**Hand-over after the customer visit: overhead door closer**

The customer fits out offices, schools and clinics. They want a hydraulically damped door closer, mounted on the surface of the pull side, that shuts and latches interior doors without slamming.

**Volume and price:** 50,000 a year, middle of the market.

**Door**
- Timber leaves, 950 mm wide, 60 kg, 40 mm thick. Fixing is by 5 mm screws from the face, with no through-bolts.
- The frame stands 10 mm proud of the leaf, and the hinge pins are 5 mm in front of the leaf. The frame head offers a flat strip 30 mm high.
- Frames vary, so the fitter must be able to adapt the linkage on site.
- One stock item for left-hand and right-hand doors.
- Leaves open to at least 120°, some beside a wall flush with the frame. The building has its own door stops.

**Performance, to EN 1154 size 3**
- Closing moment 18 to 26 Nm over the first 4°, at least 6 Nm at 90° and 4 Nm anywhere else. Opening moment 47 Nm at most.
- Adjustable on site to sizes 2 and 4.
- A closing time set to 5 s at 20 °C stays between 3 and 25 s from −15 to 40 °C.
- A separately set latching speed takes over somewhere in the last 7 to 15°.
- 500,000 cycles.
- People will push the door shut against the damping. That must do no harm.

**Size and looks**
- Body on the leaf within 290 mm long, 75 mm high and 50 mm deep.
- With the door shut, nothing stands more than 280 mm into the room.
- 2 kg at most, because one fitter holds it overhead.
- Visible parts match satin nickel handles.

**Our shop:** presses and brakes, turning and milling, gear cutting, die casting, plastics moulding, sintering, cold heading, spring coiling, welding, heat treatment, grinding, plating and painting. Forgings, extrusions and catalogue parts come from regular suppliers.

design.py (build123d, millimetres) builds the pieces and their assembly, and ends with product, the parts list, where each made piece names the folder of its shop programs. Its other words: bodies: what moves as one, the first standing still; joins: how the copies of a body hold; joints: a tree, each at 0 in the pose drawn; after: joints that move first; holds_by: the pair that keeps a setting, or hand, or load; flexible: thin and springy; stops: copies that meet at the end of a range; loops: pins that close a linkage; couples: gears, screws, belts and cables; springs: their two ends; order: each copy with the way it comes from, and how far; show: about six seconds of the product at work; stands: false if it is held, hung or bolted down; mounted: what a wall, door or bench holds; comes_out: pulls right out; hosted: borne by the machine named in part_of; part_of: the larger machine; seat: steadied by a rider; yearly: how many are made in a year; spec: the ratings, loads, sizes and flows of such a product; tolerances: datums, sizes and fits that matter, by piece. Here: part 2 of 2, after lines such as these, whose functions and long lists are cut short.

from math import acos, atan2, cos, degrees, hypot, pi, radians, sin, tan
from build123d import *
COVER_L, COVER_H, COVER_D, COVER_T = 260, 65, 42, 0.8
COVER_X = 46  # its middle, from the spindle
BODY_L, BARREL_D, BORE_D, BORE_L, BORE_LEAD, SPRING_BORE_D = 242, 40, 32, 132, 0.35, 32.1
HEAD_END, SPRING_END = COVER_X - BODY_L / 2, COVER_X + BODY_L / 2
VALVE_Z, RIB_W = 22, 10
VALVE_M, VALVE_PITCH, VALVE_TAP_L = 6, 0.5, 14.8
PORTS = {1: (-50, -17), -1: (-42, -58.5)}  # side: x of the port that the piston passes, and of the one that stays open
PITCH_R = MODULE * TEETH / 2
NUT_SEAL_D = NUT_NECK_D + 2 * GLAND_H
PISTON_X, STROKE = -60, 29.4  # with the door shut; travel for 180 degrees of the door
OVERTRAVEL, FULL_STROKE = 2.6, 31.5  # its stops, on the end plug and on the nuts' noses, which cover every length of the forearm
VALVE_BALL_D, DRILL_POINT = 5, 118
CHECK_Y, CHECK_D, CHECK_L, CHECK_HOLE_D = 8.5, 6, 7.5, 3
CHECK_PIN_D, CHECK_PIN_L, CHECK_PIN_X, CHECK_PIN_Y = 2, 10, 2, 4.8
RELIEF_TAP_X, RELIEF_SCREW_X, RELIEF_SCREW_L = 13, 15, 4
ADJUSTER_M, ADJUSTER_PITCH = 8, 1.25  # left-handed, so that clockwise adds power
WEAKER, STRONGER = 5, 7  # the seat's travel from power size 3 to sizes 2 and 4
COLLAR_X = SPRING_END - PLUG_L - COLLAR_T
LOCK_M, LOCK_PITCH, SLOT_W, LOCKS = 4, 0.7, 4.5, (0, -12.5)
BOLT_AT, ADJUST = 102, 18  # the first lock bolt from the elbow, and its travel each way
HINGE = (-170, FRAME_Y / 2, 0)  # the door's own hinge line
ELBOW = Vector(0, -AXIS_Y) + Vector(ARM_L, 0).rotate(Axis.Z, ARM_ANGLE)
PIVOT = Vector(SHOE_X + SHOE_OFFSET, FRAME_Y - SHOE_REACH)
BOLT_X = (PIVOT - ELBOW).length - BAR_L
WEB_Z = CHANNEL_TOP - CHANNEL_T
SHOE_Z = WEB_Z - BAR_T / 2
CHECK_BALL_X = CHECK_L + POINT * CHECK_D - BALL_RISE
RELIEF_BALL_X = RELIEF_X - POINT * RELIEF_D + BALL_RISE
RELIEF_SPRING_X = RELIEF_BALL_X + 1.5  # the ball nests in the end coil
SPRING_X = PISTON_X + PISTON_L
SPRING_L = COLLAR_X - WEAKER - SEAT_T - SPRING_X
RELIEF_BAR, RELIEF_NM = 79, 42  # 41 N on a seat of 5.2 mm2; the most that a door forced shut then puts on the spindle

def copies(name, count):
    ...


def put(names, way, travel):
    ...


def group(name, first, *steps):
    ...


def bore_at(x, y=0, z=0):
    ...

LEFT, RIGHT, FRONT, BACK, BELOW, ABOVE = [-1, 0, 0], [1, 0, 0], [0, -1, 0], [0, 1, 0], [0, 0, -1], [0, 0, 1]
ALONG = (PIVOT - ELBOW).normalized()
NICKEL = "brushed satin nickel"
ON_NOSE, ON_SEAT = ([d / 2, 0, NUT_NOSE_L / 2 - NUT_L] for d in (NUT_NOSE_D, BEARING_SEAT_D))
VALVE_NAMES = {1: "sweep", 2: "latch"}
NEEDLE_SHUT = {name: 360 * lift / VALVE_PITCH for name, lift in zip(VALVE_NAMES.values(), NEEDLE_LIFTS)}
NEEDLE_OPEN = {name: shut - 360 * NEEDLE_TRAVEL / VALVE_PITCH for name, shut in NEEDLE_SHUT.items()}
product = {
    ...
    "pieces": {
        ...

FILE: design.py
        "Elbow liner": {"bought": "flanged wrapped bush ISO 3547, PTFE-lined, 8 x 10 x 9.5", "material": "steel", "finish": "zinc steel"},
        "Shoe liner": {"bought": "wrapped bush ISO 3547, PTFE-lined, 5 x 7 x 5", "material": "steel", "finish": "zinc steel"},
        "Lock bolt": {"bought": "ISO7380 M4x8", "finish": NICKEL},
        "Lock washer": {"bought": "DIN137 M4", "finish": NICKEL},
        "Clamp washer": {"bought": "heavy washer DIN 7349 4.3 x 12 x 1.6", "material": "steel", "finish": NICKEL},
        "Door screw": {"bought": "WOOD 5x65", "hosted": True},
        "Frame screw": {"bought": "TAPPING 4.8x32", "finish": NICKEL, "hosted": True},
    },

    "bodies": {
        "frame": ["Shoe-1", "Shoe pin-1", *copies("Shoe spacer", 2), *copies("Frame screw", 2)],
        "leaf": ["Housing-1", "Cover-1", "Notch blank-1", "End plug-1", "Adjuster plug-1", "Adjuster O-ring-1", *copies("Sealing ball", 4), *copies("Door screw", 4),
                 "Outer spring-1", "Inner spring-1", "End plug O-ring-1", "Plug O-ring-1",
                 *[copy for name in ("Bearing nut", "Needle bearing", "Thrust washer", "Spindle O-ring", "Nut O-ring") for copy in copies(name, 2)]],
        "arm": ["Pinion spindle-1", "Hub-1", "Main arm-1", "Arm washer-1", "Arm screw-1", "Elbow pin-1"],
        "channel": ["Forearm channel-1", "Elbow bush-1", "Elbow liner-1"],
        "bar": ["Forearm bar-1", "Shoe liner-1", *copies("Clamp washer", 2), *copies("Lock washer", 2)],
        **{f"bolt {k}": [f"Lock bolt-{k}"] for k in (1, 2)},
        "piston": ["Piston-1", "Piston O-ring-1", "Piston seal-1", "Check pin-1", "Relief screw-1", "Relief spring-1"],
        "check ball": ["Check ball-1"],
        "relief ball": ["Relief ball-1"],
        "adjuster": ["Adjuster screw-1", "Stem clip-1"],
        "seat": ["Spring seat-1"],
        **{f"{name} needle": [f"Valve needle-{k}", f"Valve O-ring-{k}"] for k, name in VALVE_NAMES.items()},
    },
    "joins": [
        ["Cover-1", "Housing-1", "snap"],
        ["Notch blank-1", "Cover-1", "press"],
        ["Hub-1", "Main arm-1", "weld"],  # ring projection weld, located by a pin through both holes, before plating; 80 MPa at the relief torque
        ["Elbow bush-1", "Forearm channel-1", "stake"],
        ["Elbow liner-1", "Elbow bush-1", "press"],
        ["Shoe liner-1", "Forearm bar-1", "press"],
        ["Elbow pin-1", "Main arm-1", "stake"],
        ["Shoe pin-1", "Shoe-1", "stake"],
        ["Check pin-1", "Piston-1", "press"],
        *[[f"Needle bearing-{k}", f"Bearing nut-{k}", "press"] for k in (1, 2)],
        *[[ball, "Housing-1", "press"] for ball in copies("Sealing ball", 4)],
    ],

    "joints": [
        {"name": "door", "type": "hinge", "on": "frame", "moves": "leaf", "at": HINGE, "axis": BELOW, "range": [0, 180],
         "hosted": True, "holds_by": "hand", "after": {"length": 0}},  # the forearm stays clamped while the door swings
        {"name": "spindle", "type": "hinge", "on": "leaf", "moves": "arm", "at": bore_at(0), "axis": ABOVE,
         "range": [degrees(-OVERTRAVEL / PITCH_R), degrees(FULL_STROKE / PITCH_R)]},
        {"name": "elbow", "type": "hinge", "on": "arm", "moves": "channel", "at": [ELBOW.X, ELBOW.Y, WEB_Z], "axis": ABOVE},
        {"name": "length", "type": "slide", "on": "channel", "moves": "bar", "at": [PIVOT.X, PIVOT.Y, WEB_Z], "axis": ALONG,
         "range": [BOLT_AT - BOLT_X - ADJUST, BOLT_AT - BOLT_X + ADJUST],
         "after": {"lock 1": 180, "lock 2": 180, "door": 0}, "holds_by": ["Forearm bar-1", "Forearm channel-1"]},
        *[{"name": f"lock {k}", "type": "screw", "on": "bar", "moves": f"bolt {k}", "at": ELBOW + ALONG * (BOLT_X + x) + (0, 0, WEB_Z), "axis": ABOVE,
           "pitch": LOCK_PITCH, "range": [0, 7 * 360], "comes_out": True} for k, x in enumerate(LOCKS, 1)],
        {"name": "piston", "type": "slide", "on": "leaf", "moves": "piston", "at": bore_at(PISTON_X), "axis": RIGHT, "range": [-OVERTRAVEL, FULL_STROKE]},
        {"name": "check", "type": "slide", "on": "piston", "moves": "check ball", "at": bore_at(PISTON_X + CHECK_BALL_X, CHECK_Y), "axis": LEFT,
         "range": [0, CHECK_BALL_X - CHECK_PIN_X - (VALVE_BALL_D + CHECK_PIN_D) / 2], "holds_by": "load"},
        {"name": "relief", "type": "slide", "on": "piston", "moves": "relief ball", "at": bore_at(PISTON_X + RELIEF_BALL_X), "axis": RIGHT, "range": [0, 0.6], "holds_by": "load"},
        {"name": "power", "type": "hinge", "on": "leaf", "moves": "adjuster", "at": bore_at(COLLAR_X), "axis": LEFT,
         "range": [-360 * WEAKER / ADJUSTER_PITCH, 360 * STRONGER / ADJUSTER_PITCH]},
        {"name": "seat", "type": "slide", "on": "leaf", "moves": "seat", "at": bore_at(COLLAR_X - WEAKER), "axis": LEFT, "range": [-WEAKER, STRONGER]},
        *[{"name": name, "type": "screw", "on": "leaf", "moves": f"{name} needle", "at": bore_at(HEAD_END, 0, side * VALVE_Z), "axis": RIGHT, "pitch": VALVE_PITCH,
           "range": [NEEDLE_OPEN[name], NEEDLE_SHUT[name]], "holds_by": [f"Valve O-ring-{k}", "Housing-1"]}
          for (k, name), side in zip(VALVE_NAMES.items(), PORTS)],
    ],
    "stops": [
        {"joint": "piston", "at": -OVERTRAVEL, "between": ["Piston-1", "End plug-1"]},
        {"joint": "piston", "at": FULL_STROKE, "between": ["Piston-1", "Bearing nut-1"]},  # the building's door stop ends the swing before this
        *[{"joint": "seat", "at": at, "between": ["Spring seat-1", "Adjuster screw-1"]} for at in (-WEAKER, STRONGER)],
        *[{"joint": name, "at": at, "between": [f"Valve needle-{k}", other]}
          for k, name in VALVE_NAMES.items() for at, other in ((NEEDLE_OPEN[name], "End plug-1"), (NEEDLE_SHUT[name], "Housing-1"))],
    ],
    "loops": [{"between": ["bar", "frame"], "at": [PIVOT.X, PIVOT.Y, SHOE_Z], "axis": ABOVE}],
    "couples": [
        {"follows": "piston", "drive": "spindle", "ratio": radians(PITCH_R), "between": ["Piston-1", "Pinion spindle-1"]},
        {"follows": "seat", "drive": "power", "ratio": ADJUSTER_PITCH / 360, "left": True, "between": ["Spring seat-1", "Adjuster screw-1"]},
    ],
    "springs": [
        *[{"copy": copy, "from": ["piston", bore_at(SPRING_X)], "to": ["seat", bore_at(SPRING_X + SPRING_L)]} for copy in ("Outer spring-1", "Inner spring-1")],
        {"copy": "Relief spring-1", "from": ["relief ball", bore_at(PISTON_X + RELIEF_SPRING_X)], "to": ["piston", bore_at(PISTON_X + RELIEF_SCREW_X)]},
    ],

    "order": [
        {"put": ["Housing-1"]},
        put("Sealing ball-1", ABOVE, 10),
        put(["Sealing ball-3", "Sealing ball-4"], BELOW, 10),
        group("screw", "Spring seat-1", put("Adjuster screw-1", RIGHT, 40), put("Adjuster O-ring-1", RIGHT, 20)),  # a thimble takes the ring over the clip's groove
        put("@screw", RIGHT, 50),  # the lugs enter their keyways in sight, and with no load
        group("adjuster plug", "Adjuster plug-1", put("Plug O-ring-1", LEFT, 20)),
        put("@adjuster plug", RIGHT, 30),  # plugs and nuts are tightened with thread locker, which is no piece
        put("Stem clip-1", FRONT, 30),
        put("Inner spring-1", LEFT, 240),
        put("Outer spring-1", LEFT, 240),
        group("piston", "Piston-1", put("Check ball-1", LEFT, 20), put("Check pin-1", BACK, 20),
              put("Relief ball-1", RIGHT, 90), put("Relief spring-1", RIGHT, 90), put("Relief screw-1", RIGHT, 90),
              put("Piston O-ring-1", LEFT, 20), put("Piston seal-1", LEFT, 20)),  # a cone stretches the glide ring over the land, and a sleeve sizes it again
        put("@piston", LEFT, 110),  # a ram, keyed in the check valve's pocket, holds it at the depth of its stop
        put("Pinion spindle-1", ABOVE, 80),
        *[step for k, out, inward in ((1, ABOVE, BELOW), (2, BELOW, ABOVE)) for step in (
            put(f"Thrust washer-{k}", out, 30),
            group(f"nut {k}", f"Bearing nut-{k}", put(f"Spindle O-ring-{k}", inward, 20), put(f"Needle bearing-{k}", inward, 20), put(f"Nut O-ring-{k}", inward, 20)),
            put(f"@nut {k}", out, 30),
            group(f"valve {k}", f"Valve needle-{k}", put(f"Valve O-ring-{k}", RIGHT, 30)),
            put(f"@valve {k}", LEFT, 40))],
        group("end plug", "End plug-1", put("End plug O-ring-1", RIGHT, 20)),
        put("@end plug", LEFT, 30),  # a key on the spindle holds the piston back
        put("Sealing ball-2", ABOVE, 10),  # closes the fill hole; the ISO HV 22 oil, with 4 % of air for its expansion, is no piece
        put(copies("Door screw", 4), FRONT, 70),
        group("shoe", "Forearm bar-1", put("Shoe liner-1", ABOVE, 10), put("Shoe spacer-1", ABOVE, 10), put("Shoe spacer-2", BELOW, 10),
              put("Shoe-1", BACK, 30), put("Shoe pin-1", ABOVE, 30)),
        put("@shoe", FRONT, 50),
        {"put": copies("Frame screw", 2), "path": [[0, -45, 0], [0, 0, 30]]},
        group("channel", "Forearm channel-1", put("Elbow bush-1", BELOW, 20), put("Elbow liner-1", BELOW, 20)),
        group("arm", "Main arm-1", put("Hub-1", BELOW, 20), put("@channel", ABOVE, 20), put("Elbow pin-1", ABOVE, 30)),
        put("@arm", ABOVE, 50),
        put(["Arm washer-1", *copies("Clamp washer", 2)], ABOVE, 10),
        put(copies("Lock washer", 2), ABOVE, 10),
        put(["Arm screw-1", *copies("Lock bolt", 2)], ABOVE, 30),
        group("cover", "Cover-1", put("Notch blank-1", BACK, 45)),
        put("@cover", FRONT, 60),
    ],
    "show": [{"move": {"door": 95, "length": 0}, "seconds": 1.2},
             {"move": {"door": 12, "length": 0}, "seconds": 5, "steady": True},
             {"move": {"door": 0, "length": 0}, "seconds": 0.8}],
    "tolerances": {  # a nut's nose and bearing seat are finished in one chucking, and run true to each other
        "Bearing nut": {"datums": [[0, NUT_SEAL_D / 2, 0], ON_NOSE], "features": [{"at": ON_NOSE, "size": "h6"}, {"at": ON_SEAT, "position": 0.02}]},
    },
    "spec": {
        "size": [COVER_L, None, None],
        "grams": 1750,  # with the oil
        "work": [{"drive": "door", "by": "arm", "out": "piston", "travel": STROKE}],
        "loads": [{"joint": "door", "newton_metres": 47}, {"joint": "spindle", "newton_metres": RELIEF_NM}, {"in": "Housing-1", "bar": RELIEF_BAR}],
        "flows": [{"of": "oil", "bar": RELIEF_BAR, "in": bore_at(PISTON_X - OVERTRAVEL, 0, BORE_D / 4), "out": bore_at(COVER_X),
                   "open": {"piston": travel, name: NEEDLE_OPEN[name]}, "shut": {"piston": travel, name: NEEDLE_SHUT[name]}}
                  for name, travel in (("sweep", STROKE / 2), ("latch", 0))],  # the sweep valve is in the circuit only while the door is open
    },
}
